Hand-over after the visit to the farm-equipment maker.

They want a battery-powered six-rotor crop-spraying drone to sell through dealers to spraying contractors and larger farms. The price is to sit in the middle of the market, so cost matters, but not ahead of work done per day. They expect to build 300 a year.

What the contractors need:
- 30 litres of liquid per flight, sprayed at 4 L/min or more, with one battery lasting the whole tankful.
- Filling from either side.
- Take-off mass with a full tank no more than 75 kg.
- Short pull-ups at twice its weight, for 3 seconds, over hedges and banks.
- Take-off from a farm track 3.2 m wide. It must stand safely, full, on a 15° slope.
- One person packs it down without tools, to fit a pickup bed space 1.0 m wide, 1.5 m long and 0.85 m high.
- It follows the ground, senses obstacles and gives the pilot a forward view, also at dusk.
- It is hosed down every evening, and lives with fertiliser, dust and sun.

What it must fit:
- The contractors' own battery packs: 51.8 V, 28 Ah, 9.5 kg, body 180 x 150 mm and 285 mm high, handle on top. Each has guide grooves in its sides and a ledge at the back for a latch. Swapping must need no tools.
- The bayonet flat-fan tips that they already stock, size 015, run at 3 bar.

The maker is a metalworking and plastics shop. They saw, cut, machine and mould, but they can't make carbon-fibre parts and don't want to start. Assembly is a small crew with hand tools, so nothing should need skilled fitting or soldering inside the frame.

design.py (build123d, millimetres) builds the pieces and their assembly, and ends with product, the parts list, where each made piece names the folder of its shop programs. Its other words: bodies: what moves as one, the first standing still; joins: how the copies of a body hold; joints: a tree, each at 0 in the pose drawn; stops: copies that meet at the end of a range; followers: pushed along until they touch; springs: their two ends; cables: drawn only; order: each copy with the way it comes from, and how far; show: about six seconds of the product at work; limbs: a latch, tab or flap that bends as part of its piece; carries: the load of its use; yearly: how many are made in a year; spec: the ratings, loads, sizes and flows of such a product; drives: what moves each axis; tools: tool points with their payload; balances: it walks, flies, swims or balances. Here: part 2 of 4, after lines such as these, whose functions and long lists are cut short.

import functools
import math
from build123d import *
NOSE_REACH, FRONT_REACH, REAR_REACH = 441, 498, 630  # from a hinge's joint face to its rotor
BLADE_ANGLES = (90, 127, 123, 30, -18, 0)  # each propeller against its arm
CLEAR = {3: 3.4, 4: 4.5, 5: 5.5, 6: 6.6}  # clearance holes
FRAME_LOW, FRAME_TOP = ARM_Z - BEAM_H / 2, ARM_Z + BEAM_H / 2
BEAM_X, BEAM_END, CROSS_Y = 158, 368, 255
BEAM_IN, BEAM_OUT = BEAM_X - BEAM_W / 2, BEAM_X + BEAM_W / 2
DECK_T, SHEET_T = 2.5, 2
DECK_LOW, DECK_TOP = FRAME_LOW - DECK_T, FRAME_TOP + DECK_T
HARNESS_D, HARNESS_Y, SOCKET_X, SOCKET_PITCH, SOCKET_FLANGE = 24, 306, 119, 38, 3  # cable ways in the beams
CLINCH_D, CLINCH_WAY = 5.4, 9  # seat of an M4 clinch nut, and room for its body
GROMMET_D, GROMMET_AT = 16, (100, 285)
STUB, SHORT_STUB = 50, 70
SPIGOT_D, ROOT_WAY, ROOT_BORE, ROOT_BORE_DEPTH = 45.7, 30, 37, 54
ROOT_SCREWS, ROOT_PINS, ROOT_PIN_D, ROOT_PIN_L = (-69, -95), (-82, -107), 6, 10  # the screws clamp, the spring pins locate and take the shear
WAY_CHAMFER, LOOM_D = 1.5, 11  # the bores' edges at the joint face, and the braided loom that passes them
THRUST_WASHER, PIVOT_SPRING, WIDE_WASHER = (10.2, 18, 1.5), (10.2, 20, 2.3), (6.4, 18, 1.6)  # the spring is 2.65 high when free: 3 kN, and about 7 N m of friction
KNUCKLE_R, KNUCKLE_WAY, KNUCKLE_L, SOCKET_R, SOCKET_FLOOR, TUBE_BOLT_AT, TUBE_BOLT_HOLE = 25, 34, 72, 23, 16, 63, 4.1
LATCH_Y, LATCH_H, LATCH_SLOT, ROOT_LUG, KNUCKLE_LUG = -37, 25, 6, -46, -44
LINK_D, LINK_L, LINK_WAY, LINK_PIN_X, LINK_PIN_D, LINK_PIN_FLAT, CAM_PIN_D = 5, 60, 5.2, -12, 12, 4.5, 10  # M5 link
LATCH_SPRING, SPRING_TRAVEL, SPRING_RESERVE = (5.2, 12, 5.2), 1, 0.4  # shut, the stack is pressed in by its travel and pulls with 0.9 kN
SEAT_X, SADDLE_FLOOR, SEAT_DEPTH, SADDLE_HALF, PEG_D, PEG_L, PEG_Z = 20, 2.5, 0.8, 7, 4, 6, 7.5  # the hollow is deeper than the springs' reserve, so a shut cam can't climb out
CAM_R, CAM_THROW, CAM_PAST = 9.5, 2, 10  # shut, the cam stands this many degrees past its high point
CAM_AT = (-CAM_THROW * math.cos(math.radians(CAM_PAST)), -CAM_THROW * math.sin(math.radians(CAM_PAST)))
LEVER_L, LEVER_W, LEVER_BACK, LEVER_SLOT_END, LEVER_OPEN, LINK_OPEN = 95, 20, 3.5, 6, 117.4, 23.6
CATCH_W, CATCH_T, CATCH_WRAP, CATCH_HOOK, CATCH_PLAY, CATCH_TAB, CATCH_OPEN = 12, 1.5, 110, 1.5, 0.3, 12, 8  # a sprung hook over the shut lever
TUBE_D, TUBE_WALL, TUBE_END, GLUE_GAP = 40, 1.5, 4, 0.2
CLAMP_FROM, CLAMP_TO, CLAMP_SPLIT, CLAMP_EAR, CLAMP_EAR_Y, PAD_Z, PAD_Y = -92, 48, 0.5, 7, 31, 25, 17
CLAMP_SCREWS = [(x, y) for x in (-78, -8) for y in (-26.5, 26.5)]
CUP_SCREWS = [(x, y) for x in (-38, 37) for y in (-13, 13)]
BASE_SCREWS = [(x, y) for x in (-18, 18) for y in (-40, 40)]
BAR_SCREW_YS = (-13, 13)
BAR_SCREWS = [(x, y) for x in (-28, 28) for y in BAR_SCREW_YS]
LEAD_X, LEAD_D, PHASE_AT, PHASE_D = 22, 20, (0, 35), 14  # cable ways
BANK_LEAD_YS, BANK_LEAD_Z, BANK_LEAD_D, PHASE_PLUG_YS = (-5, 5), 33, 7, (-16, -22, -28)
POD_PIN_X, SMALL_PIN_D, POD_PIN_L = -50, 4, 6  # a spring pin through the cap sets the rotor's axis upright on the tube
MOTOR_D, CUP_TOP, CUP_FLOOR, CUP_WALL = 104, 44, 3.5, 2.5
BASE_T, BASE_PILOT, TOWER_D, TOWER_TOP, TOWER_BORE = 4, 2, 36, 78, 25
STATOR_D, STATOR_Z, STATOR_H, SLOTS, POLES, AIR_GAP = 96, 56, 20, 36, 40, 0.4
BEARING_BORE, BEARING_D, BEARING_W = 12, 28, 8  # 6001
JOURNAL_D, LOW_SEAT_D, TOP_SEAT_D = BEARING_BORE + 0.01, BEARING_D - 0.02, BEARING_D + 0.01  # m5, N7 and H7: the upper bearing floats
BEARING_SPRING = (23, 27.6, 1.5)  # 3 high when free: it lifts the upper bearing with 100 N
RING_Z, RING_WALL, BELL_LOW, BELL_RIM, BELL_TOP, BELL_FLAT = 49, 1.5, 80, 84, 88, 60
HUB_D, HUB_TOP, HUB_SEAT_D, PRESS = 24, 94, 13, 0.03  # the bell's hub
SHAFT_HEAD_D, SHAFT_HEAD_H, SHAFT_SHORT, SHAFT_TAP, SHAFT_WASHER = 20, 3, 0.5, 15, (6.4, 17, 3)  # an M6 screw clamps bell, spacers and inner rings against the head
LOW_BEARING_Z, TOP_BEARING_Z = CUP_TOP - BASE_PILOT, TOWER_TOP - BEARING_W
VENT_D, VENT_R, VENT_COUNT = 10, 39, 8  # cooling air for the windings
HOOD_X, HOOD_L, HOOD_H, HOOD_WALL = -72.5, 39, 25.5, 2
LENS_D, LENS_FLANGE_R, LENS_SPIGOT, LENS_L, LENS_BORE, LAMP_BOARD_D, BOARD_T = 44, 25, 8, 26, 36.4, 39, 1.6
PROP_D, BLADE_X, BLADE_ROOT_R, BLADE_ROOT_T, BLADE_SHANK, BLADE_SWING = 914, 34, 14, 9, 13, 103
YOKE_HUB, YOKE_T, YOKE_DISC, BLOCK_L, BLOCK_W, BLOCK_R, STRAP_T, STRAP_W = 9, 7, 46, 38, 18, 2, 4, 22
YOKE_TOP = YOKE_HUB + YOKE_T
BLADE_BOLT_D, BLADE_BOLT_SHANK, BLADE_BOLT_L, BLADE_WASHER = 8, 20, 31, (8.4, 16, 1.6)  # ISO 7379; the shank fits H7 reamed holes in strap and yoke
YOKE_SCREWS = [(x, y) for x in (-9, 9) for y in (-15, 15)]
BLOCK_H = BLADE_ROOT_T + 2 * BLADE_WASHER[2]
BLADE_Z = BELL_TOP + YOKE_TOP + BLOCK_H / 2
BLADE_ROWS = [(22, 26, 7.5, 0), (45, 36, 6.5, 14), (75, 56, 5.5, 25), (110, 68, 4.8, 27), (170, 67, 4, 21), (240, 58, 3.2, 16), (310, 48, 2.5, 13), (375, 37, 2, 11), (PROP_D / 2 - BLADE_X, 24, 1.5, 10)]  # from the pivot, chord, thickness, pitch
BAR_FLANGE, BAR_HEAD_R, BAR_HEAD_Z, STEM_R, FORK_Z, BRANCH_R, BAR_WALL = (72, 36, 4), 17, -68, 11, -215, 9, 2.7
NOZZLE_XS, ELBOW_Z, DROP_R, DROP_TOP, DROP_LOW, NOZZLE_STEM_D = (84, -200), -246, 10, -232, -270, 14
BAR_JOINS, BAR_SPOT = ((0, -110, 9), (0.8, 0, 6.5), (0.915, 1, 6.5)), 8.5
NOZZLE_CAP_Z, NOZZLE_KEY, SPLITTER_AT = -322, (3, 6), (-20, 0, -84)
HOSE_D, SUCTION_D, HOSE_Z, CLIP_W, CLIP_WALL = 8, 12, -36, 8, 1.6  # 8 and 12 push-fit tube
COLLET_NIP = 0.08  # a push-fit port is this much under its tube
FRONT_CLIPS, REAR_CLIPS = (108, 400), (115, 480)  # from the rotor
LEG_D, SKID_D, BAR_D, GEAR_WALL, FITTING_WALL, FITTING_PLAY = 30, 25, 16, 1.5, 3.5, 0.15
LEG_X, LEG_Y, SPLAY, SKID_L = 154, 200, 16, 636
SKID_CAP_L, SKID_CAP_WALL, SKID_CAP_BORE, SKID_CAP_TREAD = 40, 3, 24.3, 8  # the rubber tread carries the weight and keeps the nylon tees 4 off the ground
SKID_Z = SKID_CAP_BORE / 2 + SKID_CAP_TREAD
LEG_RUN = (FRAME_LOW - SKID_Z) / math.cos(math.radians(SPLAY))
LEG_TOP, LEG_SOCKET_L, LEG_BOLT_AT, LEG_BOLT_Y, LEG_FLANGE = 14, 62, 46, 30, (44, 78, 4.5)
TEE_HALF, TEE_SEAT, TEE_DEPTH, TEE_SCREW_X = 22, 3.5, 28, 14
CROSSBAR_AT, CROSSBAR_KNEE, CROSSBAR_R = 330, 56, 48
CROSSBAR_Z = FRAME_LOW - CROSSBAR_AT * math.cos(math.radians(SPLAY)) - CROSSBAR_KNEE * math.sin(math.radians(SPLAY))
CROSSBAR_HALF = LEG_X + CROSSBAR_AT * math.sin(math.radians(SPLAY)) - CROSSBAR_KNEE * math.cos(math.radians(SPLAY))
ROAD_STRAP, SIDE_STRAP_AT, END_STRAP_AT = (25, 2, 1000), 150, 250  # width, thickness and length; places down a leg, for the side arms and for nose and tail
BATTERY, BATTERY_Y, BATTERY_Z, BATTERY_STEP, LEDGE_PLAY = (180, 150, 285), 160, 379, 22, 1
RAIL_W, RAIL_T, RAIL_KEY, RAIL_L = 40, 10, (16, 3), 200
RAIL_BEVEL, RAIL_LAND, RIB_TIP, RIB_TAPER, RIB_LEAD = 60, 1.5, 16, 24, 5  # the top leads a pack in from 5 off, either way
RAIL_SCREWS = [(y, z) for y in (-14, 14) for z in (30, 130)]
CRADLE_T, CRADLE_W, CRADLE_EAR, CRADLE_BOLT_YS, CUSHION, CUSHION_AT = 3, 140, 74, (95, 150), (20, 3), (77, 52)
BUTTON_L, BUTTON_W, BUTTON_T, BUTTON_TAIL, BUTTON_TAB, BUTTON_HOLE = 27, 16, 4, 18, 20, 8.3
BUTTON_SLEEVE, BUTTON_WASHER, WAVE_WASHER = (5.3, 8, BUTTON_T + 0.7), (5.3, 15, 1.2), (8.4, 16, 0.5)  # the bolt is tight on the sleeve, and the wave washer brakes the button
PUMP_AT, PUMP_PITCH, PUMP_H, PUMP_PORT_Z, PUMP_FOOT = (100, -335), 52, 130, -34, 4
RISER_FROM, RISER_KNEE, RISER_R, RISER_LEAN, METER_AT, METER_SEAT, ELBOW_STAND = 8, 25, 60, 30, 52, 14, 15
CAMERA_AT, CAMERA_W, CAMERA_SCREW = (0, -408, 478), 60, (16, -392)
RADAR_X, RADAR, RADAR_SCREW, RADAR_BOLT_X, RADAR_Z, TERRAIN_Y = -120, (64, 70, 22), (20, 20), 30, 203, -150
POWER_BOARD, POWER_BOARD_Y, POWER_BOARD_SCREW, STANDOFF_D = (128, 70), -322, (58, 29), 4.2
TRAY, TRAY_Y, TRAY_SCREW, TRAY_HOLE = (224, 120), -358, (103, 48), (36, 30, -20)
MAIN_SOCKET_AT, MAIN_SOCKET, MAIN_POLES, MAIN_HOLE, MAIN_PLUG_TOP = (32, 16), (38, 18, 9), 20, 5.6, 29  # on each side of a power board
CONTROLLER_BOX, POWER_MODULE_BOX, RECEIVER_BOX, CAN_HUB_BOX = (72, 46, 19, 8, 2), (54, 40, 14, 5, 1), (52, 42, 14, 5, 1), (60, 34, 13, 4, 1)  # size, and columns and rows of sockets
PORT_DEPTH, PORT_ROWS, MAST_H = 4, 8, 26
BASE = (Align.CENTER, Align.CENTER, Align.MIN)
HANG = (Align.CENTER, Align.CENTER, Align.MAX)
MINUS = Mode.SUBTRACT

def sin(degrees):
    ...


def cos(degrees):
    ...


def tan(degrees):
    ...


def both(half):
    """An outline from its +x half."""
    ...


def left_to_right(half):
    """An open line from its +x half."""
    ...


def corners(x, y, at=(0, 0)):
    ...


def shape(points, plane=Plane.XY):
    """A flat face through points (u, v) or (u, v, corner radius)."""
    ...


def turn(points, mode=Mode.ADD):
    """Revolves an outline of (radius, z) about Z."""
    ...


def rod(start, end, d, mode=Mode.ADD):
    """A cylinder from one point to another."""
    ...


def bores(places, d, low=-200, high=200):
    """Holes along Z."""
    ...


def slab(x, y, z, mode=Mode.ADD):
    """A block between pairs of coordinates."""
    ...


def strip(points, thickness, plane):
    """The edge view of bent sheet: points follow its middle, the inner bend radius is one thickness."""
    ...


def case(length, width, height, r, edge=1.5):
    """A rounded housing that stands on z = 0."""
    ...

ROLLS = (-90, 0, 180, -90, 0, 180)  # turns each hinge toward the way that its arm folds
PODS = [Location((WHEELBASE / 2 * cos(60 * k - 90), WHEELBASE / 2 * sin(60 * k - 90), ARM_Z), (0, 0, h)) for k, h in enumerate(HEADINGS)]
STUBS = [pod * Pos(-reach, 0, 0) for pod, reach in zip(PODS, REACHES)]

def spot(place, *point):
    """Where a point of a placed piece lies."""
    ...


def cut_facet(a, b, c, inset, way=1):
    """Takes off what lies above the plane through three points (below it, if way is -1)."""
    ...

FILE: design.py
def make_cam_saddle():
    """A wear pad with the cam's own radius, on two pegs; the link swings in from -X"""
    h, slot, floor = LATCH_H / 2, LATCH_SLOT / 2, LINK_D / 2 + 0.5
    with BuildPart() as part:
        extrude(shape([(SADDLE_HALF, h, 1), (-SADDLE_HALF, h, 1), (-SADDLE_HALF, slot, 1), (floor, slot, 1), (floor, -slot, 1), (-SADDLE_HALF, -slot, 1), (-SADDLE_HALF, -h, 1), (SADDLE_HALF, -h, 1)]),
                SADDLE_FLOOR + SEAT_DEPTH, taper=1)
        across([(CAM_AT[1], SADDLE_FLOOR + CAM_R)], 2 * CAM_R)
        with Locations((0, -PEG_Z), (0, PEG_Z)):
            Cylinder(PEG_D / 2 + 0.04, PEG_L, align=HANG)
        chamfer(part.edges().group_by(Axis.Z)[0], 0.5)
    return part.part


CATCH_ROOT = (-SOCKET_R - 0.5, LEVER_W / 2 + CATCH_PLAY + CATCH_T / 2)


def catch_blank():
    """A collar on the knuckle's socket, with a finger that snaps over the lever and is lifted by the thumb; the lever lies on -X"""
    r, side, hook = SOCKET_R + CATCH_T, LEVER_W / 2 + CATCH_PLAY, LATCH_Y - LEVER_BACK - CATCH_PLAY
    tip, tab = LEVER_W / 2 - CATCH_HOOK, hook - CATCH_TAB
    with BuildPart() as part:
        with BuildSketch():
            Circle(r)
            add(shape([(0, side), (hook, side), (hook, tip), (hook - 1, tip), (hook - 5, side), (tab, side + 2), (tab, side + 2 + CATCH_T), (hook - 5, side + CATCH_T), (0, side + CATCH_T)]))
            Circle(SOCKET_R, mode=MINUS)
            add(shape([(0, 0), (-2 * r * cos(CATCH_WRAP), -2 * r * sin(CATCH_WRAP)), (2 * r, 0), (-2 * r * cos(CATCH_WRAP), 2 * r * sin(CATCH_WRAP))]), mode=MINUS)
        extrude(amount=CATCH_W / 2, both=True, taper=0.6)
    return part.part


def make_latch_catch():
    with BuildPart() as part:
        add(catch_blank())
        across([(0, 0)], CLEAR[4])
    return part.part


def disc_springs(bore, outside, height, thick, count):
    """A stack as it is fitted: so many cones of that thickness, in turn up and down."""
    rise = height / count - thick
    with BuildPart() as part:
        for k in range(count):
            inner, outer = (k * height / count + rise * (up == k % 2) for up in (1, 0))
            turn([(bore / 2, inner), (bore / 2 + 0.4, inner), (outside / 2 - 0.4, outer), (outside / 2, outer),
                  (outside / 2, outer + thick), (outside / 2 - 0.4, outer + thick), (bore / 2 + 0.4, inner + thick), (bore / 2, inner + thick)])
    return part.part


def make_latch_spring():
    return disc_springs(*LATCH_SPRING, 1.2, 4)


def make_pivot_spring():
    """It is fitted with its rim on the cheek and its bore's edge under the screw's head."""
    return disc_springs(*PIVOT_SPRING, 2.2, 1)


def make_loom_seal():
    """A rubber plug that grips the loom and shuts the root's inner end"""
    r = ROOT_WAY / 2
    with BuildPart() as part:
        turn([(LOOM_D / 2, -2), (r + 2, -2), (r + 2, 0), (r + 1, 0), (r + 1, 2.5), (r - 0.5, 4), (LOOM_D / 2, 4)])
    return part.part


def arm_tube(reach, roll=0):
    with BuildPart() as part:
        rod((SOCKET_FLOOR, 0, 0), (reach + TUBE_END, 0, 0), TUBE_D)
        rod((0, 0, 0), (reach + TUBE_END, 0, 0), TUBE_D - 2 * TUBE_WALL, MINUS)
        bores([(TUBE_BOLT_AT, 0)], TUBE_BOLT_HOLE)
        with Locations(Location((reach + POD_PIN_X, 0, 0), (roll, 0, 0))):
            Cylinder(SMALL_PIN_D / 2, 2 * TUBE_D, mode=MINUS)
    return part.part


def make_nose_tube():
    return arm_tube(NOSE_REACH, ROLLS[0])


def make_front_tube():
    return arm_tube(FRONT_REACH)


def make_rear_tube():
    return arm_tube(REAR_REACH)


# ---- Motor pods
def clamp_section():
    """One extrusion gives both halves of the tube clamp."""
    with BuildSketch() as sketch:
        add(shape(both([(CLAMP_EAR_Y, CLAMP_SPLIT, 0.5), (CLAMP_EAR_Y, CLAMP_EAR, 1), (22.3, CLAMP_EAR, 0.5), (PAD_Y, PAD_Z, 1)])))
        Circle(TUBE_D / 2, mode=MINUS)
    return sketch.sketch


def make_motor_saddle():
    with BuildPart() as part:
        extrude(Plane.YZ.offset(CLAMP_FROM) * clamp_section(), CLAMP_TO - CLAMP_FROM)
        bores(CLAMP_SCREWS + CUP_SCREWS, 4)  # M4
        bores([(HOOD_X, 0)], 3)  # M3
        bores([(LEAD_X, 0)], LEAD_D)
    return part.part


def make_motor_cap():
    with BuildPart() as part:
        extrude(Plane.YZ.offset(CLAMP_FROM) * clamp_section(), CLAMP_TO - CLAMP_FROM)
        bores(CLAMP_SCREWS, CLEAR[4])
        bores(BAR_SCREWS, 4)  # M4
        bores([(POD_PIN_X, 0)], SMALL_PIN_D)
    return part.part


CUP_IN, CUP_BED = MOTOR_D / 2 - CUP_WALL, PAD_Z + CUP_FLOOR
CUP_OUTSIDE = [(MOTOR_D / 2 - 2.5, PAD_Z), (MOTOR_D / 2, PAD_Z + 2.5), (MOTOR_D / 2, CUP_TOP)]


def make_driver_cup():
    with BuildPart() as part:
        turn([(0, PAD_Z), *CUP_OUTSIDE, (CUP_IN + 0.4, CUP_TOP), (CUP_IN, CUP_TOP - 0.4), (CUP_IN, CUP_BED), (0, CUP_BED)])
        bores(CUP_SCREWS + BASE_SCREWS, CLEAR[4])
        bores([(LEAD_X, 0)], LEAD_D)
        for y in BANK_LEAD_YS:
            rod((-CUP_IN + 2, y, BANK_LEAD_Z), (-MOTOR_D, y, BANK_LEAD_Z), BANK_LEAD_D, MINUS)
    return part.part


BASE_TOP, PILOT_R, SPRING_Z = CUP_TOP + BASE_T, CUP_IN - 0.05, TOP_BEARING_Z - BEARING_SPRING[2]
TOWER = [(TOWER_D / 2 - 0.5, TOWER_TOP), (TOWER_D / 2 - 0.02, TOWER_TOP - 0.5), (TOWER_D / 2 - 0.02, STATOR_Z), (TOWER_D / 2 + 2, STATOR_Z), (TOWER_D / 2 + 2, BASE_TOP),
         (MOTOR_D / 2 - 0.5, BASE_TOP), (MOTOR_D / 2, BASE_TOP - 0.5), (MOTOR_D / 2, CUP_TOP)]


def make_motor_base():
    """Lid of the driver cup, with the tower for stator and bearings"""
    low, top = LOW_SEAT_D / 2, TOP_SEAT_D / 2
    with BuildPart() as part:
        turn([(top + 0.3, TOWER_TOP), *TOWER, (PILOT_R, CUP_TOP), (PILOT_R, LOW_BEARING_Z + 0.4), (PILOT_R - 0.4, LOW_BEARING_Z), (low + 0.3, LOW_BEARING_Z), (low, LOW_BEARING_Z + 0.3),
              (low, LOW_BEARING_Z + BEARING_W), (TOWER_BORE / 2, LOW_BEARING_Z + BEARING_W), (TOWER_BORE / 2, SPRING_Z), (top, SPRING_Z), (top, TOWER_TOP - 0.3)])
        bores(BASE_SCREWS, 4)  # M4
        bores([PHASE_AT], PHASE_D)
    return part.part


def make_stator():
    """Laminations on a spider, with a coil on each of the 36 teeth"""
    r = STATOR_D / 2
    with BuildPart() as part:
        with BuildSketch(Plane.XY.offset(STATOR_Z)):
            Circle(r)
            Circle(r - 1.5, mode=MINUS)
            with PolarLocations(r, SLOTS, 180 / SLOTS):
                Rectangle(5, 2, mode=MINUS)
            with PolarLocations(r - 7, SLOTS):
                Rectangle(12.4, 3)
            Circle(r - 12)
            with PolarLocations(26.5, 6, 30):
                Circle(6, mode=MINUS)
            Circle(TOWER_D / 2, mode=MINUS)
        extrude(amount=STATOR_H)
        with Locations((0, 0, STATOR_Z + STATOR_H / 2)):
            with PolarLocations(r - 6.7, SLOTS):
                Box(9, 5.8, STATOR_H + 5)
    return part.part


RING_IN = MOTOR_D / 2 - RING_WALL


def make_magnet_ring():
    """A steel flux ring with 40 magnets."""
    with BuildPart() as part:
        turn([(RING_IN, RING_Z), (MOTOR_D / 2, RING_Z), (MOTOR_D / 2, BELL_RIM), (RING_IN, BELL_RIM)])
        with BuildSketch(Plane.XY.offset(STATOR_Z)):
            with PolarLocations(STATOR_D / 2 + AIR_GAP + 1.2, POLES):
                Rectangle(2.4, 6.4)
        extrude(amount=STATOR_H)
    return part.part


HUB_R = HUB_D / 2 - 0.03
BELL_OUTSIDE = [(HUB_R - 0.5, HUB_TOP), (HUB_R, HUB_TOP - 0.5), (HUB_R, BELL_TOP), (BELL_FLAT / 2, BELL_TOP), (MOTOR_D / 2 - 1, BELL_RIM + 2.5), (MOTOR_D / 2, BELL_RIM + 1.5), (MOTOR_D / 2, BELL_RIM)]
BELL_CEILING, BELL_RECESS_R, BELL_SPIGOT_R = BELL_LOW + 2, RING_IN - 3, RING_IN - 0.03


VENTS = [(VENT_R * cos(360 * (k + 0.5) / VENT_COUNT), VENT_R * sin(360 * (k + 0.5) / VENT_COUNT)) for k in range(VENT_COUNT)]


def make_motor_bell():
    r, bore = BELL_SPIGOT_R, HUB_SEAT_D / 2
    with BuildPart() as part:
        turn([(bore, HUB_TOP - 0.5), (bore + 0.5, HUB_TOP), *BELL_OUTSIDE, (r, BELL_RIM), (r, BELL_LOW + 0.4), (r - 0.4, BELL_LOW), (BELL_RECESS_R, BELL_LOW), (BELL_RECESS_R, BELL_CEILING), (bore, BELL_CEILING)])
        bores(YOKE_SCREWS, 4)  # M4
        bores(VENTS, VENT_D)
    return part.part


SHAFT_END, SHAFT_STEP, SHAFT_TOP = LOW_BEARING_Z + SHAFT_SHORT, BELL_CEILING + SHAFT_SHORT, HUB_TOP + SHAFT_HEAD_H
SHAFT_OUTSIDE = [(JOURNAL_D / 2 - 0.5, SHAFT_END), (JOURNAL_D / 2, SHAFT_END + 0.5), (JOURNAL_D / 2, SHAFT_STEP), ((HUB_SEAT_D + PRESS) / 2, SHAFT_STEP + 1), ((HUB_SEAT_D + PRESS) / 2, HUB_TOP), (SHAFT_HEAD_D / 2, HUB_TOP)]


def make_motor_shaft():
    """The bell's seat is larger than the journals, which pass it untouched."""
    floor = SHAFT_END + SHAFT_TAP
    with BuildPart() as part:
        turn([(0, floor + 4.5), (2.5, floor + 3), (2.5, floor), (3, floor), (3, SHAFT_END), *SHAFT_OUTSIDE, (SHAFT_HEAD_D / 2, SHAFT_TOP - 0.5), (SHAFT_HEAD_D / 2 - 0.5, SHAFT_TOP), (0, SHAFT_TOP)])  # M6
    return part.part


ROTOR_SPACER, BEARING_SPACER = (12.1, 16, BELL_CEILING - TOWER_TOP), (12.1, 16, TOP_BEARING_Z - LOW_BEARING_Z - BEARING_W)


def make_rotor_spacer():
    return washer(*ROTOR_SPACER)


def make_bearing_spacer():
    return washer(*BEARING_SPACER)


DRIVER_END, DRIVER_PORT_Z = 11, CUP_BED + 5.5


def make_motor_driver():
    """A potted field-oriented driver: board, six transistor pairs and a terminal bar with three phase sockets"""
    with BuildPart() as part:
        slab((-31, DRIVER_END), (-32, 32), (CUP_BED, CUP_BED + 4))
        with Locations([(x, y, CUP_BED + 4) for x in (-23, -11) for y in (-25, -15, -5, 5, 15, 25)]):
            Box(9, 8, 2.3, align=BASE)
        slab((DRIVER_END - 5, DRIVER_END), (-32, 16), (CUP_BED + 4, CUP_BED + 9))
        for y in PHASE_PLUG_YS:
            rod((DRIVER_END - 4, y, DRIVER_PORT_Z), (DRIVER_END, y, DRIVER_PORT_Z), 4.5, MINUS)
    return part.part


def make_capacitor_bank():
    """Two of the driver's capacitors on a strip"""
    with BuildPart() as part:
        for y in (-9, 9):
            rod((HOOD_X - 14, y, PAD_Z + 7), (HOOD_X + 11, y, PAD_Z + 7), 10)
            slab((HOOD_X - 12, HOOD_X + 11), (y - 3, y + 3), (PAD_Z, PAD_Z + 3))
        slab((HOOD_X + 11, HOOD_X + 12.6), (-14, 14), (PAD_Z, PAD_Z + 13))
    return part.part


def hood_body(inset=0):
    with BuildPart() as part:
        with BuildSketch():
            RectangleRounded(HOOD_L - 2 * inset, 2 * (PAD_Y - inset), 5 - inset)
        extrude(amount=HOOD_H - inset, taper=1)
        fillet(part.edges().group_by(Axis.Z)[-1], 3 - inset)
    return part.part


def hood_notch():
    with BuildPart() as part:
        extrude(shape(both([(BANK_LEAD_YS[1] + 3.6, 0), (BANK_LEAD_YS[1] + 3, BANK_LEAD_Z - PAD_Z + 3, 2)]), Plane.YZ.offset(HOOD_L / 2 - 4)), 5)
    return part.part


def make_pod_hood():
    with BuildPart() as part:
        add(hood_body())
        add(hood_body(HOOD_WALL), mode=MINUS)
        Cone(3, 3.3, HOOD_H - 1, align=BASE)
        Cone(CLEAR[3] / 2 + 0.2, CLEAR[3] / 2, HOOD_H, align=BASE, mode=MINUS)
        add(hood_notch(), mode=MINUS)
    return part.part


def make_lamp_lens():
    """A dome on a flange at z = 0, with a spigot that the tube clamp holds."""
    r, bore, spigot = LENS_D / 2, LENS_BORE / 2, TUBE_D / 2 - 0.05
    with BuildPart() as part:
        turn([(0, LENS_L), (r - 0.7, LENS_L, 19), (r - 0.2, 2), (LENS_FLANGE_R, 2), (LENS_FLANGE_R, 0), (spigot, 0), (spigot - 0.1, -LENS_SPIGOT), (bore + 0.3, -LENS_SPIGOT), (bore - 0.3, LENS_L - 3, 16), (0, LENS_L - 3)])
    return part.part


def make_lamp_board():
    """Three green lamps and their resistor"""
    with BuildPart() as part:
        Cylinder(LAMP_BOARD_D / 2, BOARD_T, align=BASE)
    return part.part


# ---- Propellers
def yoke_section():
    with BuildSketch() as sketch:
        SlotCenterToCenter(2 * BLADE_X, 2 * BLADE_ROOT_R)
        Circle(YOKE_DISC / 2)
        fillet([v for v in sketch.vertices() if 10 < abs(v.X) < 25 and abs(v.Y) > 1], 11)
    return sketch.sketch


BLADE_PIVOTS = [(BLADE_X, 0), (-BLADE_X, 0)]
YOKE_PILOT = SHAFT_TOP - BELL_TOP + 0.5


def make_propeller_yoke():
    """Its arms stand on a hub, over the blade bolts' lock nuts."""
    with BuildPart() as part:
        Cylinder(YOKE_DISC / 2, YOKE_HUB, align=BASE)
        extrude(Plane.XY.offset(YOKE_HUB) * yoke_section(), YOKE_T)
        with BuildSketch(Plane.XY.offset(YOKE_TOP)):
            RectangleRounded(BLOCK_L, BLOCK_W, BLOCK_R)
        extrude(amount=BLOCK_H)
        bores(YOKE_SCREWS, CLEAR[4])
        bores(BLADE_PIVOTS, BLADE_BOLT_D)
        bores([(0, 0)], HUB_D, 0, YOKE_PILOT)
    return part.part


def make_blade_bolt():
    """A ground shank, a relief and an M6 thread; the head bears on z = 0."""
    r, shank, length = BLADE_BOLT_D / 2 - 0.015, BLADE_BOLT_SHANK, BLADE_BOLT_L
    with BuildPart() as part:
        turn([(0, -length), (2.3, -length), (3, 0.7 - length), (3, -shank - 2.5), (2.2, -shank - 1.7), (2.2, -shank), (r, -shank), (r, 0), (6.5, 0), (6.5, 5), (6, 5.5), (0, 5.5)])
        socket(4, 5.5, 3.3)
    return part.part


def make_propeller_strap():
    with BuildPart() as part:
        with BuildSketch():
            SlotCenterToCenter(2 * BLADE_X, STRAP_W)
        extrude(amount=STRAP_T)
        bores(BLADE_PIVOTS, BLADE_BOLT_D)
    return part.part


@functools.cache
def blade(hand):
    """A twisted aerofoil on a flat root, with the pivot at the origin; hand 1 turns anticlockwise seen from above."""
    foil = [(-0.5, 0.02), (-0.25, 0.3), (0.05, 0.55), (0.32, 0.52), (0.5, 0.05), (0.34, -0.38), (0.05, -0.42), (-0.25, -0.24), (-0.5, -0.1)]
    with BuildPart() as part:
        for x, chord, thick, pitch in BLADE_ROWS:
            points = [(hand * (u * chord * cos(pitch) - v * thick * sin(pitch)), u * chord * sin(pitch) + v * thick * cos(pitch)) for u, v in foil]
            with BuildSketch(Plane.YZ.offset(x)):
                with BuildLine():
                    Spline(*points)
                    Line(points[-1], points[0])
                make_face()
        loft()
        Cylinder(BLADE_ROOT_R, BLADE_ROOT_T)
        extrude(shape([(0, -BLADE_ROOT_T / 2), (19, -BLADE_ROOT_T / 2), (32, -1), (32, 1), (19, BLADE_ROOT_T / 2), (0, BLADE_ROOT_T / 2)], Plane.XZ), BLADE_SHANK, both=True)
        bores([(0, 0)], BLADE_BOLT_D + 0.04)
    return part.part


def make_blade_ccw():
    return blade(1)


def make_blade_cw():
    return blade(-1)


# ---- Spray bars
BAR_PINS = [(0, BAR_JOINS[0][1], BAR_JOINS[0][2])] + [(share * NOZZLE_XS[k], FORK_Z + share * (ELBOW_Z - FORK_Z), d) for share, k, d in BAR_JOINS[1:]]


@functools.cache
def bar_body():
    """The whole inverted Y: flange, stem, two branches and the drops that grip the nozzles."""
    length, width, thick = BAR_FLANGE
    with BuildPart() as part:
        extrude(shape(both([(length / 2, -width / 2, 5), (length / 2 + 0.4, 0), (length / 2, width / 2, 5)]), Plane.XY.offset(-PAD_Z)), -thick - 1)
        for y in BAR_SCREW_YS:  # draft under the flange
            cut_facet((0, y, -PAD_Z - thick), (1, y, -PAD_Z - thick), (0, 0, -PAD_Z - thick - abs(y) * tan(0.6)), 0, -1)
        turn([(0, -PAD_Z - 1), (BAR_HEAD_R, -PAD_Z - 1), (STEM_R, BAR_HEAD_Z), (STEM_R, FORK_Z - 11.5, 10), (0, FORK_Z - 11.5)])
        for x in NOZZLE_XS:
            rod((0, 0, FORK_Z), (x, 0, ELBOW_Z), 2 * BRANCH_R)
            rod((x, 0, DROP_TOP), (x, 0, DROP_LOW), 2 * DROP_R)
    return part.part


@functools.cache
def bar_room():
    with BuildPart() as part:
        turn([(0, -PAD_Z - BAR_FLANGE[2]), (BAR_HEAD_R - BAR_WALL - 0.5, -PAD_Z - BAR_FLANGE[2] - 1), (STEM_R - BAR_WALL, BAR_HEAD_Z), (STEM_R - BAR_WALL, FORK_Z - 8.8, 7), (0, FORK_Z - 8.8)])
        for x in NOZZLE_XS:
            rod((0, 0, FORK_Z), (x, 0, ELBOW_Z), 2 * (BRANCH_R - BAR_WALL))
            rod((x, 0, DROP_TOP), (x, 0, DROP_LOW), NOZZLE_STEM_D)
            slab((x, x + math.copysign(DROP_R, x)), (-NOZZLE_KEY[0] / 2, NOZZLE_KEY[0] / 2), (DROP_LOW, DROP_LOW + NOZZLE_KEY[1]))
    return part.part


@functools.cache
def bar_blank(side):
    """One half; the screws go in from the -Y half."""
    with BuildPart() as part:
        add(bar_body())
        add(bar_room(), mode=MINUS)
        for x, z, d in BAR_PINS:
            with Locations(Plane((x, 0, z), z_dir=(0, side, 0))):
                Cone(d / 2, d / 2 + 0.1, 9 if d > 8 else 7.5, align=BASE)
            if side < 0:
                rod((x, 0, z), (x, -20, z), 3.2, MINUS)
                rod((x, -BAR_SPOT, z), (x, -20, z), 6, MINUS)
            else:
                rod((x, 0, z), (x, 20, z), 2.3, MINUS)
        split(bisect_by=Plane((0, 0, 0), z_dir=(0, side, 0)))
    return part.part


def bar_half(side):
    with BuildPart() as part:
        add(bar_blank(side))
        bores(BAR_SCREWS, CLEAR[4], -PAD_Z - BAR_FLANGE[2] - 1, 0)
    return part.part


def make_spray_bar_front():
    return bar_half(-1)


def make_spray_bar_back():
    return bar_half(1)


def make_nozzle_body():
    """Push-fit inlet on top, key and anti-drip valve on +X, bayonet below."""
    r, valve = NOZZLE_STEM_D / 2, NOZZLE_CAP_Z + 17
    with BuildPart() as part:
        turn([(HOSE_D / 2, DROP_TOP + 5), (9, DROP_TOP + 5), (9, DROP_TOP), (r, DROP_TOP), (r, DROP_LOW), (9, DROP_LOW), (9, DROP_LOW - 4), (5, DROP_LOW - 4), (5, DROP_LOW - 17), (9.5, DROP_LOW - 17),
              (9.5, NOZZLE_CAP_Z - 10), (2.5, NOZZLE_CAP_Z - 10), (2.5, DROP_TOP - 10), (HOSE_D / 2, DROP_TOP - 10)])
        slab((r - 1, 9), (0.1 - NOZZLE_KEY[0] / 2, NOZZLE_KEY[0] / 2 - 0.1), (DROP_LOW - 2, DROP_LOW + NOZZLE_KEY[1] - 0.5))
        rod((6, 0, valve), (20, 0, valve), 17)
        rod((18, 0, valve), (34, 0, valve), 27)
        rod((34, 0, valve), (39, 0, valve), 15)
    return part.part


def make_nozzle_cap():
    """A winged bayonet cap with its flat-fan tip."""
    z = NOZZLE_CAP_Z
    with BuildPart() as part:
        turn([(9.5, z), (14.5, z), (14.5, z - 17), (11, z - 24), (6, z - 24), (5, z - 30), (0.6, z - 30), (0.6, z - 27), (2.5, z - 24), (2.5, z - 10), (9.5, z - 10)])
        for side in (1, -1):
            slab((side * 13, side * 20), (-2, 2), (z - 17, z))
        slab((-6, 6), (-0.5, 0.5), (z - 30, z - 28), MINUS)
    return part.part


def make_hose_tee():
    """A push-fit tee: the run lies along X, the branch points up."""
    with BuildPart() as part:
        for end in ((-18, 0, 0), (18, 0, 0), (0, 0, 18)):
            rod((0, 0, 0), end, 14 if end[0] else 13)
        for end in ((-18, 0, 0), (18, 0, 0), (0, 0, 18)):
            rod((0, 0, 0), end, HOSE_D if end[0] else HOSE_D - COLLET_NIP, MINUS)
    return part.part


def make_hose_clip():
    """A sprung jaw that grips the arm tube, with an eye for the hose on -Y."""
    r = TUBE_D / 2 - 0.3
    with BuildPart() as part:
        with BuildSketch():
            Circle(r + CLIP_WALL)
            add(shape(both([(1.5, -r), (1.5, HOSE_Z)])))
            with Locations((0, HOSE_Z)):
                Circle(HOSE_D / 2 + CLIP_WALL)
                Circle(HOSE_D / 2 + 0.2, mode=MINUS)
            Circle(r, mode=MINUS)
            add(shape([(0, 0), (20, 24), (-20, 24)]), mode=MINUS)
        extrude(amount=CLIP_W / 2, both=True, taper=0.6)
    return part.part


# ---- Landing gear
def tube(d, start, end):
    """Round tube along Z."""
    rod((0, 0, start), (0, 0, end), d)
    rod((0, 0, start), (0, 0, end), d - 2 * GEAR_WALL, MINUS)


def across(places, d, start=-40, end=40):
    """Holes along Y through places (x, z)."""
    for x, z in places:
        rod((x, start, z), (x, end, z), d, MINUS)


def tee_seat(run):
    return run / 2 + TEE_SEAT


def tee_bolt(run):
    return tee_seat(run) + TEE_DEPTH - 12


LEG_END = LEG_RUN - tee_seat(SKID_D)
LEG_HOLES = (LEG_BOLT_AT, CROSSBAR_AT + TEE_SCREW_X, LEG_RUN - tee_bolt(SKID_D))


def make_leg():
    """Z runs down the leg from the beam's underside."""
    with BuildPart() as part:
        tube(LEG_D, LEG_TOP, LEG_END)
        rod((-LEG_D, 0, LEG_HOLES[0]), (LEG_D, 0, LEG_HOLES[0]), CLEAR[4], MINUS)
        rod((-LEG_D, 0, LEG_HOLES[2]), (LEG_D, 0, LEG_HOLES[2]), CLEAR[4], MINUS)
        across([(0, LEG_HOLES[1])], CLEAR[4])
    return part.part


SKID_SCREWS = [i * LEG_Y + TEE_SCREW_X for i in (-1, 1)]


def make_skid():
    with BuildPart() as part:
        tube(SKID_D, -SKID_L / 2, SKID_L / 2)
        across([(0, z) for z in SKID_SCREWS], CLEAR[4])
    return part.part


CROSSBAR_END = CROSSBAR_KNEE - tee_seat(LEG_D)
CROSSBAR_PIN = CROSSBAR_KNEE - tee_bolt(LEG_D)
RADAR_BOLTS = [RADAR_X - RADAR_BOLT_X, RADAR_X + RADAR_BOLT_X]


def crossbar_point(side, run):
    return (side * (CROSSBAR_HALF + run * cos(SPLAY)), run * sin(SPLAY))


def make_crossbar():
    """Its ends are bent up to meet the legs squarely."""
    with BuildPart() as part:
        with BuildLine(Plane.XZ) as path:
            FilletPolyline(crossbar_point(-1, CROSSBAR_END), (-CROSSBAR_HALF, 0), (CROSSBAR_HALF, 0), crossbar_point(1, CROSSBAR_END), radius=CROSSBAR_R)
        with BuildSketch(Plane(path.wire() @ 0, z_dir=path.wire() % 0)):
            Circle(BAR_D / 2)
            Circle(BAR_D / 2 - GEAR_WALL, mode=MINUS)
        sweep(path=path.wire())
        across([crossbar_point(side, CROSSBAR_PIN) for side in (1, -1)], CLEAR[4])
        bores([(x, 0) for x in (*RADAR_BOLTS, TEE_SCREW_X)], CLEAR[4])
    return part.part


CENTRE_HALF, CENTRE_PIN = LEG_Y - tee_seat(BAR_D), LEG_Y - tee_bolt(BAR_D)


def make_centre_bar():
    with BuildPart() as part:
        tube(BAR_D, -CENTRE_HALF, CENTRE_HALF)
        across([(0, -CENTRE_PIN), (0, CENTRE_PIN)], CLEAR[4])
    return part.part


def tee_cores(run, branch):
    """The bores of a tee, with their draft: the run's two ends and the branch."""
    r, b, seat = run / 2 + FITTING_PLAY, branch / 2 + FITTING_PLAY, tee_seat(run)
    throat = min(b - GEAR_WALL, r - 2)
    cores = []
    for side in (1, -1):
        with BuildPart() as core:
            revolve(shape([(0, 0), (0, r), (side * TEE_HALF, r + 0.2), (side * TEE_HALF, 0)]), Axis.X)
        cores.append(core.part)
    with BuildPart() as core:
        turn([(0, 0), (throat - 1, 0), (b - GEAR_WALL, seat), (b, seat), (b + 0.25, seat + TEE_DEPTH), (0, seat + TEE_DEPTH)])
    return [*cores, core.part]


def tee_blank(run, branch):
    """The run lies along X, the branch points up."""
    r, b, seat = run / 2 + FITTING_WALL, branch / 2 + FITTING_WALL, tee_seat(run)
    with BuildPart() as part:
        rod((-TEE_HALF, 0, 0), (TEE_HALF, 0, 0), 2 * r)
        turn([(0, 0), (min(b, r) - 1, 0), (b, seat), (b, seat + TEE_DEPTH), (0, seat + TEE_DEPTH)])
        add(tee_cores(run, branch), mode=MINUS)
    return part.part


def tee(run, branch):
    """Both tubes are cross-bolted along Y."""
    with BuildPart() as part:
        add(tee_blank(run, branch))
        across([(0, tee_bolt(run)), (TEE_SCREW_X, 0)], CLEAR[4])
    return part.part

def make_skid_tee():
    return tee(SKID_D, LEG_D)


def make_crossbar_tee():
    return tee(LEG_D, BAR_D)


def make_centre_tee():
    """Open at the back, since the crossbar's bent ends can't pass a sleeve."""
    with BuildPart() as part:
        add(tee(BAR_D, BAR_D))
        add(centre_tee_mouth(), mode=MINUS)
    return part.part


def centre_tee_mouth():
    with BuildPart() as part:
        section = both([(BAR_D / 2, 0), (BAR_D / 2 + 0.3, -2.5), (BAR_D / 2 + 0.4, -5.5), (20, -6), (20, -20)])
        extrude(shape(section, Plane.YZ), TEE_HALF + 1, both=True, taper=-0.55)
    return part.part


LEG_FACE = Plane((0, 0, 0), x_dir=(cos(SPLAY), 0, sin(SPLAY)), z_dir=(-sin(SPLAY), 0, cos(SPLAY)))  # the beam's underside, seen from a leg
LEG_BOLTS = [(BEAM_X - LEG_X, y) for y in (-LEG_BOLT_Y, LEG_BOLT_Y)]


@functools.cache
def leg_socket_blank():
    r, (width, length, thick) = LEG_D / 2, LEG_FLANGE
    with BuildPart() as part:
        with BuildSketch(Plane.XY.offset(-10)):
            add(shape([(22, -length / 2, 8), (22, length / 2, 8), (-6, length / 2, 8), (22 - width, 12, 8), (22 - width, -12, 8), (-6, -length / 2, 8)]))
        extrude(amount=24, taper=1)
        split(bisect_by=LEG_FACE.offset(thick), keep=Keep.BOTTOM)
        turn([(0, -10), (r + FITTING_WALL + 0.7, -10), (r + FITTING_WALL, LEG_SOCKET_L), (0, LEG_SOCKET_L)])
        split(bisect_by=LEG_FACE)
        turn([(0, -12), (r - 1.1, -12), (r - GEAR_WALL, LEG_TOP), (r + FITTING_PLAY, LEG_TOP), (r + FITTING_PLAY + 0.4, LEG_SOCKET_L), (0, LEG_SOCKET_L)], MINUS)
    return part.part


def make_leg_socket():
    with BuildPart() as part:
        add(leg_socket_blank())
        for x, y in LEG_BOLTS:
            rod(LEG_FACE.from_local_coords((x, y, -1)), LEG_FACE.from_local_coords((x, y, 6)), CLEAR[5], MINUS)
        rod((-LEG_D, 0, LEG_BOLT_AT), (LEG_D, 0, LEG_BOLT_AT), CLEAR[4], MINUS)
    return part.part


def make_skid_cap():
    r, wall = SKID_CAP_BORE / 2, SKID_CAP_WALL
    with BuildPart() as part:
        turn([(0, 0), (r, 0), (r, -SKID_CAP_L), (SKID_Z, -SKID_CAP_L), (SKID_Z - 0.5, wall + 1, 5), (0, wall + 1)])
    return part.part


def make_road_strap():
    """Wound up tight on its leg for flight"""
    width, thick, length = ROAD_STRAP
    return washer(LEG_D - COLLET_NIP, 2 * math.sqrt(LEG_D * LEG_D / 4 + thick * length / math.pi), width)


# ---- Battery bay
BATTERY_HALF = BATTERY[0] / 2 + 0.5
CRADLE_IN, CRADLE_Y = BATTERY_HALF + RAIL_T - RAIL_KEY[1], BATTERY_Y - 5
CRADLE_Z = BATTERY_Z - CUSHION[1]
CRADLE_LINE = left_to_right([(CRADLE_IN + CRADLE_T / 2, CRADLE_Z - CRADLE_T / 2), (CRADLE_IN + CRADLE_T / 2, FRAME_LOW - CRADLE_T / 2), (BEAM_OUT, FRAME_LOW - CRADLE_T / 2)])
CRADLE_FROM, CRADLE_TO = CRADLE_Y - CRADLE_W / 2, CRADLE_Y + CRADLE_W / 2
RAIL_Y, RAIL_Z = CRADLE_FROM + CRADLE_EAR / 2 + 5, CRADLE_Z + 6
CRADLE_WINDOW, CRADLE_CUT = (130, 90), [(CRADLE_TO, CRADLE_Z + 30), (CRADLE_FROM + CRADLE_EAR, CRADLE_Z + 100)]


def make_battery_cradle():
    """A sling of sheet under the beams"""
    with BuildPart() as part:
        extrude(strip(CRADLE_LINE, CRADLE_T, Plane.XZ.offset(-CRADLE_TO)), CRADLE_W, dir=(0, -1, 0))
        extrude(shape([*CRADLE_CUT, (CRADLE_FROM + CRADLE_EAR, FRAME_TOP), (CRADLE_TO, FRAME_TOP)], Plane.YZ), 200, both=True, mode=MINUS)
        extrude(shape([(x, y + CRADLE_Y, 12) for x, y in both([(CRADLE_WINDOW[0] / 2, -CRADLE_WINDOW[1] / 2), (CRADLE_WINDOW[0] / 2, CRADLE_WINDOW[1] / 2)])], Plane.XY.offset(CRADLE_Z - 5)), 6, mode=MINUS)
        bores(both([(BEAM_X, y) for y in CRADLE_BOLT_YS]), CLEAR[5], FRAME_LOW - 5, FRAME_LOW)
        for y, z in RAIL_SCREWS:
            rod((-BEAM_X, RAIL_Y + y, RAIL_Z + z), (BEAM_X, RAIL_Y + y, RAIL_Z + z), CLEAR[4], MINUS)
    return part.part


def rail_rib(side):
    """One of the two ribs that run in the pack's grooves, as (y, z); it ends in a point."""
    inner, outer, tip = side * RAIL_KEY[0] / 2, side * RAIL_W / 2, RAIL_L - RIB_TIP
    return [(inner, 0), (outer, 0), (outer, tip - RIB_TAPER), (outer - side * RIB_LEAD, tip), (inner + side * RIB_LEAD, tip), (inner, tip - RIB_TAPER)]


def make_battery_rail():
    """Its back lies on x = 0, and its top is level with the deck"""
    base = RAIL_T - RAIL_KEY[1]
    with BuildPart() as part:
        extrude(shape([(0, 0), (0, RAIL_L), (-RAIL_LAND, RAIL_L), (-base, RAIL_L - (base - RAIL_LAND) * tan(RAIL_BEVEL)), (-base, 0)], Plane.XZ), RAIL_W / 2, both=True)
        for side in (1, -1):
            extrude(shape(rail_rib(side), Plane.YZ.offset(-RAIL_T)), RAIL_KEY[1])
        for y, z in RAIL_SCREWS:
            rod((1, y, z), (-RAIL_T, y, z), 4, MINUS)  # M4
    return part.part


def make_battery():
    """A smart pack with guide grooves, a ledge for the latch, a handle and a charge gauge."""
    w, l, h = BATTERY
    ledge, groove = DECK_TOP - LEDGE_PLAY - BATTERY_Z, RAIL_Y - BATTERY_Y
    with BuildPart() as part:
        add(case(w, l, h, 10, 6))
        slab((-w, w), (l / 2 - BATTERY_STEP, l), (ledge, h), MINUS)
        for side in (1, -1):
            for edge in (1, -1):
                slab((side * (w / 2 - RAIL_KEY[1]), side * w), (groove + edge * (RAIL_KEY[0] / 2 - 0.4), groove + edge * (RAIL_W / 2 + 0.4)), (0, ledge), MINUS)
        extrude(shape(both([(58, h), (50, h + 30, 8)]), Plane.XZ), 10, both=True)
        extrude(shape(both([(46, h), (41, h + 20, 4)]), Plane.XZ), 11, both=True, mode=MINUS)
        rod((-68, 28, h - 6), (-68, 28, h + 8), 22)
        with Locations([(x, -40, h) for x in (-24, -12, 0, 12, 24)]):
            Cylinder(3, 2)
    return part.part


BUTTON_LINE = [(-BUTTON_L, BUTTON_T / 2), (BUTTON_TAIL, BUTTON_T / 2), (BUTTON_TAIL, BUTTON_TAB)]


def make_battery_latch():
    """A turn button over the pack's ledge; its thumb tab balances its nose"""
    with BuildPart() as part:
        extrude(strip(BUTTON_LINE, BUTTON_T, Plane.YZ), BUTTON_W / 2, both=True)
        fillet(part.edges().filter_by(Axis.Z).group_by(Axis.Y)[0], 5)
        bores([(0, 0)], BUTTON_HOLE)
    return part.part


def make_latch_sleeve():
    return washer(*BUTTON_SLEEVE)


def make_battery_socket():
    """Its back lies on y = 0; the plug comes from above."""
    with BuildPart() as part:
        slab((-16, 16), (0, SOCKET_FLANGE), (-24, 24))
        slab((-16, 16), (SOCKET_FLANGE, 26), (-12, 12))
        slab((-12, 12), (12, 24), (-4, 12), MINUS)
        across([(0, -SOCKET_PITCH / 2), (0, SOCKET_PITCH / 2)], CLEAR[4], 0, 40)
    return part.part


def make_battery_plug():
    with BuildPart() as part:
        slab((-12, 12), (12, 24), (-4, 12))
        slab((-16, 16), (8, 28), (12, 50))
        chamfer(part.edges().group_by(Axis.Z)[-1], 3)
    return part.part


# ---- Pumps, sensors and electronics
def make_pump_case():
    """Diaphragm head with four feet and a port on each side, and the motor below; z = 0 is the mounting face."""
    with BuildPart() as part:
        with Locations(Rot(180, 0, 0)):
            add(case(68, 68, 56, 8, 4))
        with Locations([(x, y, -PUMP_FOOT) for x, y in corners(PUMP_PITCH / 2 + 5, PUMP_PITCH / 2 + 5)]):
            Box(19, 19, 56, align=HANG, mode=MINUS)
        turn([(0, -50), (33, -50), (33, -PUMP_H, 5), (0, -PUMP_H)])
        with Locations((0, 0, -90)):
            with PolarLocations(33, 12):
                Box(5, 3, 62)
        rod((-46, 0, PUMP_PORT_Z), (46, 0, PUMP_PORT_Z), 18)
        for side, d in ((1, HOSE_D - COLLET_NIP), (-1, SUCTION_D)):
            rod((side * 30, 0, PUMP_PORT_Z), (side * 46, 0, PUMP_PORT_Z), d, MINUS)
        bores(corners(PUMP_PITCH / 2, PUMP_PITCH / 2), CLEAR[4], -PUMP_FOOT, 0)
        turn([(0, -44), (12, -44), (12, -60), (4, -60), (4, -70), (20.5, -70), (20.5, -112), (2, -112), (2, -PUMP_H), (0, -PUMP_H)], MINUS)
    return part.part


def make_pump_rotor():
    """Magnet rotor and the eccentric that works the diaphragms"""
    with BuildPart() as part:
        turn([(0, -46), (3.97, -46), (3.97, -71), (20, -71), (20, -111.95), (0, -111.95)])
        rod((2, 0, -48), (2, 0, -58), 18)
    return part.part


RISER_END = Pos(0, RISER_KNEE + RISER_R * sin(RISER_LEAN), ELBOW_STAND + RISER_R * (1 - cos(RISER_LEAN))) * Rot(RISER_LEAN - 90, 0, 0)


def make_riser_hose():
    """Stiff 12 x 9 tube from a tank outlet to its flow meter, in the outlet's coordinates."""
    with BuildPart() as part:
        with BuildLine() as path:
            Line((0, RISER_FROM, ELBOW_STAND), (0, RISER_KNEE, ELBOW_STAND))
            TangentArc((0, RISER_KNEE, ELBOW_STAND), RISER_END.position, tangent=(0, 1, 0))
            Line(RISER_END.position, spot(RISER_END, 0, 0, METER_AT - METER_SEAT))
        with BuildSketch(Plane((0, RISER_FROM, ELBOW_STAND), z_dir=(0, 1, 0))):
            Circle(SUCTION_D / 2)
            Circle(4.5, mode=MINUS)
        sweep(path=path.wire())
    return part.part


def make_flow_meter():
    with BuildPart() as part:
        rod((0, -14, 0), (0, 10, 0), 36)
        chamfer(part.edges().filter_by(GeomType.CIRCLE), 2)
        rod((0, 0, -30), (0, 0, 30), 16)
        bores([(0, 0)], 9)
        for end in (1, -1):
            rod((0, 0, end * METER_SEAT), (0, 0, end * 30), SUCTION_D - COLLET_NIP, MINUS)
    return part.part


CAMERA_DROP = DECK_LOW - CAMERA_AT[2]
CAMERA_LINE = left_to_right([(CAMERA_W / 2 + SHEET_T / 2, -SHEET_T / 2), (CAMERA_W / 2 + SHEET_T / 2, -CAMERA_DROP - 10)])
CAMERA_FROM, CAMERA_TO = CAMERA_AT[1] - 10, CAMERA_SCREW[1] + 8


def make_camera_bracket():
    with BuildPart() as part:
        extrude(strip(CAMERA_LINE, SHEET_T, Plane.XZ.offset(-CAMERA_TO)), CAMERA_TO - CAMERA_FROM, dir=(0, -1, 0))
        bores(both([CAMERA_SCREW]), CLEAR[4], -5, 1)
        rod((-40, CAMERA_AT[1], -CAMERA_DROP), (40, CAMERA_AT[1], -CAMERA_DROP), CLEAR[4], MINUS)
    return part.part


def make_camera():
    """A lens between two lamps; the origin lies on its pivot."""
    with BuildPart() as part:
        slab((-CAMERA_W / 2, CAMERA_W / 2), (-20, 12), (-18, 18))
        extrude(shape([(x, z, 11) for x, z in both([(50, -16), (50, 10)])], Plane.XZ.offset(14)), 16)
        rod((0, -30, -2), (0, -38, -2), 22)
        for side in (1, -1):
            rod((side * 33, -27, -3), (side * 33, -30, -3), 18, MINUS)
            rod((side * (CAMERA_W / 2 - 8), 0, 0), (side * CAMERA_W / 2, 0, 0), 4, MINUS)
    return part.part


def make_camera_lamp():
    with BuildPart() as part:
        turn([(0, 0), (8.95, 0), (8.95, 5, 3), (0, 5)])
    return part.part


RADAR_SEAT = CROSSBAR_Z - BAR_D / 2
RADAR_LINE = [(-LEG_Y - 18, RADAR_Z + 32), (-LEG_Y - 18, RADAR_SEAT - SHEET_T / 2), (TERRAIN_Y + 32, RADAR_SEAT - SHEET_T / 2)]
RADAR_W = 2 * RADAR_BOLT_X + 20
RADAR_PLACES = [Location(Plane((RADAR_X, RADAR_LINE[0][0] - SHEET_T / 2, RADAR_Z), x_dir=(1, 0, 0), z_dir=(0, -1, 0))),
                Location(Plane((RADAR_X - 6, TERRAIN_Y, RADAR_SEAT - SHEET_T), x_dir=(-1, 0, 0), z_dir=(0, 0, -1)))]
RADAR_FIXINGS = [place * Pos(x, y, -SHEET_T) * Rot(180, 0, 0) for place in RADAR_PLACES for x, y in both([RADAR_SCREW])]


def make_radar_bracket():
    with BuildPart() as part:
        extrude(strip(RADAR_LINE, SHEET_T, Plane.YZ.offset(RADAR_X)), RADAR_W / 2, both=True)
        bores([(x, -LEG_Y) for x in RADAR_BOLTS], CLEAR[4], RADAR_SEAT - 5, RADAR_SEAT + 1)
        for fixing in RADAR_FIXINGS:
            rod(spot(fixing, 0, 0, 1), spot(fixing, 0, 0, -3), CLEAR[4], MINUS)
    return part.part


def make_radar():
    with BuildPart() as part:
        add(case(*RADAR, 7, 3))
        bores(both([RADAR_SCREW]), 4, 0, 8)
    return part.part


def make_whip_antenna():
    """Screws into the stub's floor at z = 0."""
    with BuildPart() as part:
        turn([(0, 5), (4, 5), (4, 0), (6.5, 0), (6.5, -24), (4.5, -28), (3.5, -92, 3), (0, -92)])
    return part.part


def make_power_board():
    """Shares the battery among three drivers, the other bay and the small loads"""
    with BuildPart() as part:
        with BuildSketch():
            RectangleRounded(*POWER_BOARD, 3)
        extrude(amount=BOARD_T)
        bores(corners(*POWER_BOARD_SCREW), 3.2)
        bores(both([(MAIN_SOCKET_AT[0] + pole * MAIN_POLES / 2, MAIN_SOCKET_AT[1]) for pole in (-1, 1)]), MAIN_HOLE)
    return part.part


def main_nose(inset, low, high, mode):
    """The keyed outline that socket and plug share: one end is round, the other square."""
    x, y = MAIN_SOCKET[0] / 2 - inset, MAIN_SOCKET[1] / 2 - inset
    extrude(shape([(x, -y, 1), (x, y, 1), (-x, y, y - 1), (-x, -y, y - 1)], Plane.XY.offset(low)), high - low, mode=mode)


def make_main_socket():
    """A shrouded pair of 8 mm contacts, soldered into the power board"""
    with BuildPart() as part:
        main_nose(0, 0, MAIN_SOCKET[2], Mode.ADD)
        main_nose(1.5, 1.5, MAIN_SOCKET[2], MINUS)
        with GridLocations(MAIN_POLES, 0, 2, 1):
            Cylinder(MAIN_HOLE / 2 - 0.1, BOARD_T + 1, align=HANG)
    return part.part


def main_plug(top):
    with BuildPart() as part:
        main_nose(1.48, 1.5, MAIN_SOCKET[2], Mode.ADD)
        main_nose(0, MAIN_SOCKET[2], top, Mode.ADD)
        chamfer(part.edges().group_by(Axis.Z)[-1], 0.8)
    return part.part


def make_main_plug():
    """Its leads leave along +X; their crimped contacts click in after they are threaded through the frame"""
    return main_plug(MAIN_PLUG_TOP)


def make_socket_cap():
    return main_plug(MAIN_SOCKET[2] + 3)


def tray_outlines():
    w, l, y = TRAY_HOLE
    return [[(u, v, 8) for u, v in both([(TRAY[0] / 2, -TRAY[1] / 2), (TRAY[0] / 2, TRAY[1] / 2)])], [(u, v, 8) for u, v in both([(w / 2, y - l / 2), (w / 2, y + l / 2)])]]


def make_electronics_tray():
    outline, hole = tray_outlines()
    with BuildPart() as part:
        extrude(shape(outline), SHEET_T)
        extrude(shape(hole), SHEET_T, mode=MINUS)
        bores(corners(*TRAY_SCREW), CLEAR[3])
    return part.part


def ports(length, width, height, columns, rows):
    """The floors of a boxed unit's sockets, row by row from the lower left."""
    return [((i - (columns - 1) / 2) * (length - 8) / columns, PORT_DEPTH - width / 2, height / 2 + (j - (rows - 1) / 2) * PORT_ROWS) for j in range(rows) for i in range(columns)]


def module(length, width, height, columns, rows):
    """A boxed unit with keyed sockets on its -Y face"""
    with BuildPart() as part:
        add(case(length, width, height, 3))
        with Locations(ports(length, width, height, columns, rows)):
            Box((length - 8) / columns - 2, PORT_DEPTH, 5, align=(Align.CENTER, Align.MAX, Align.CENTER), mode=MINUS)
    return part.part


def make_flight_controller():
    return module(*CONTROLLER_BOX)


def make_power_module():
    return module(*POWER_MODULE_BOX)


def make_radio_receiver():
    return module(*RECEIVER_BOX)


def make_can_hub():
    return module(*CAN_HUB_BOX)


def make_satellite_receiver():
    """A puck on a holder that lifts it to the canopy's roof, away from the power leads"""
    with BuildPart() as part:
        turn([(0, 0), (16, 0), (16, 3), (6, 3), (6, MAST_H), (25, MAST_H), (25, MAST_H + 13, 6), (0, MAST_H + 13)])
    return part.part


DAMPER = (66, 40, 3)


def make_controller_damper():
    with BuildPart() as part:
        Box(*DAMPER, align=BASE)
    return part.part


@functools.cache
def grommet(hole, wall, lip):
    """For a wall that stands on z = 0"""
    r = hole / 2
    with BuildPart() as part:
        turn([(r - lip, -lip), (r + lip, -lip), (r + lip, 0), (r, 0), (r, wall), (r + lip, wall), (r + lip, wall + lip), (r - lip, wall + lip)])
    return part.part


def make_blind_grommet():
    with BuildPart() as part:
        add(grommet(GROMMET_D, DECK_T, 2))
        Cylinder(GROMMET_D / 2 - 1, DECK_T, align=BASE)
    return part.part


# ---- Standard parts
def socket(flats, top, depth):
    with BuildSketch(Plane.XY.offset(top)) as sketch:
        RegularPolygon(flats / 2, 6, major_radius=False)
    extrude(sketch.sketch, -depth, mode=MINUS)


@functools.cache
def screw(standard, d, length):
    """The head bears on z = 0 and the shank points down."""
    tip = 0.12 * d
    shank = [(0, -length), (d / 2 - tip, -length), (d / 2, tip - length), (d / 2, 0)]
    with BuildPart() as part:
        if standard == "ISO4762":
            r = {3: 5.5, 4: 7, 5: 8.5, 6: 10}[d] / 2
            turn([*shank, (r, 0), (r, 0.9 * d), (r - 0.1 * d, d), (0, d)])
            socket(d - 1, d, 0.55 * d)
        elif standard == "ISO7380":
            r, high = {3: 5.7, 4: 7.6, 5: 9.5, 6: 10.5}[d] / 2, 0.55 * d
            turn([*shank, (r, 0), (r, 0.15 * high), (0.9 * r, 0.4 * high), (0.4 * r, high), (0, high)])
            socket(0.6 * d, high, 0.6 * high)
        else:
            turn([(0, -length), (0.1 * d, -length), (d / 2, 0.8 * d - length), (d / 2, 0), (0.95 * d, 0), (0.95 * d, 0.45 * d), (0.6 * d, 0.82 * d), (0, 0.82 * d)])
    return part.part


@functools.cache
def lock_nut(d):
    flats, body, high = {4: (7, 3.2, 5), 5: (8, 4.7, 6.2), 6: (10, 5.2, 7)}[d]
    with BuildPart() as part:
        with BuildSketch():
            RegularPolygon(flats / 2, 6, major_radius=False)
        extrude(amount=body)
        Cylinder(0.46 * flats, high, align=BASE)
        bores([(0, 0)], d)
    return part.part


@functools.cache
def washer(bore, outside, thick):
    with BuildPart() as part:
        Cylinder(outside / 2, thick, align=BASE)
        bores([(0, 0)], bore)
    return part.part


def make_clinch_nut():
    with BuildPart() as part:
        turn([(2, -0.9), (CLINCH_D / 2, -0.9), (CLINCH_D / 2, 0), (3.95, 0), (3.95, 2), (2, 2)])
    return part.part


def make_battery_cushion():
    d, high = CUSHION
    with BuildPart() as part:
        Cone(0.42 * d, d / 2, high, align=HANG)
    return part.part


@functools.cache
def spring_pin(d, length):
    """ISO 8752, as it sits in its hole; it is driven down until its top lies on z = 0."""
    with BuildPart() as part:
        turn([(0.3 * d, 0), (d / 2 - 0.3, 0), (d / 2, -0.5), (d / 2, 0.5 - length), (d / 2 - 0.3, -length), (0.3 * d, -length)])
    return part.part


# ---- Places
FLIP = Rot(180, 0, 0)
SIDES = (1, -1)
NOSE_ARMS, FRONT_ARMS, REAR_ARMS = (0, 3), (1, 5), (2, 4)
SHORT_ARMS, SPRAY_ARMS = sorted(NOSE_ARMS + REAR_ARMS), sorted(FRONT_ARMS + REAR_ARMS)


def facing(point, way):
    """Z along the given way."""
    return Location(Plane(point, z_dir=way))


def at(places, points, z=0, turned=Rot(0, 0, 0)):
    return [place * Pos(x, y, z) * turned for place in places for x, y in points]


def nuts(bolts, grip):
    return [bolt * Pos(0, 0, -grip) * FLIP for bolt in bolts]


WORLD = [Location()]
ROTORS = [pod * Rot(0, 0, angle) for pod, angle in zip(PODS, BLADE_ANGLES)]
BLADE_SEATS = [rotor * Rot(0, 0, 180 * k) * Pos(BLADE_X, 0, BLADE_Z) for rotor in ROTORS for k in (0, 1)]
LENSES = [pod * Pos(CLAMP_TO, 0, 0) * Rot(0, 90, 0) for pod in PODS]
BARS = [PODS[k] for k in SPRAY_ARMS]
NOZZLES = [bar * Pos(x, 0, 0) * Rot(0, 0, 0 if x > 0 else 180) for bar in BARS for x in NOZZLE_XS]
CLIPS = [PODS[k] * Pos(-s, 0, 0) * Location(Plane.YZ) for k in SPRAY_ARMS for s in (FRONT_CLIPS if k in FRONT_ARMS else REAR_CLIPS)]
ROOT_FIXINGS = [STUBS[k] * Rot(roll, 0, 0) * Pos(x, 0, STUB / 2 + DECK_T) for k in SHORT_ARMS for roll in (0, 180) for x in ROOT_SCREWS]
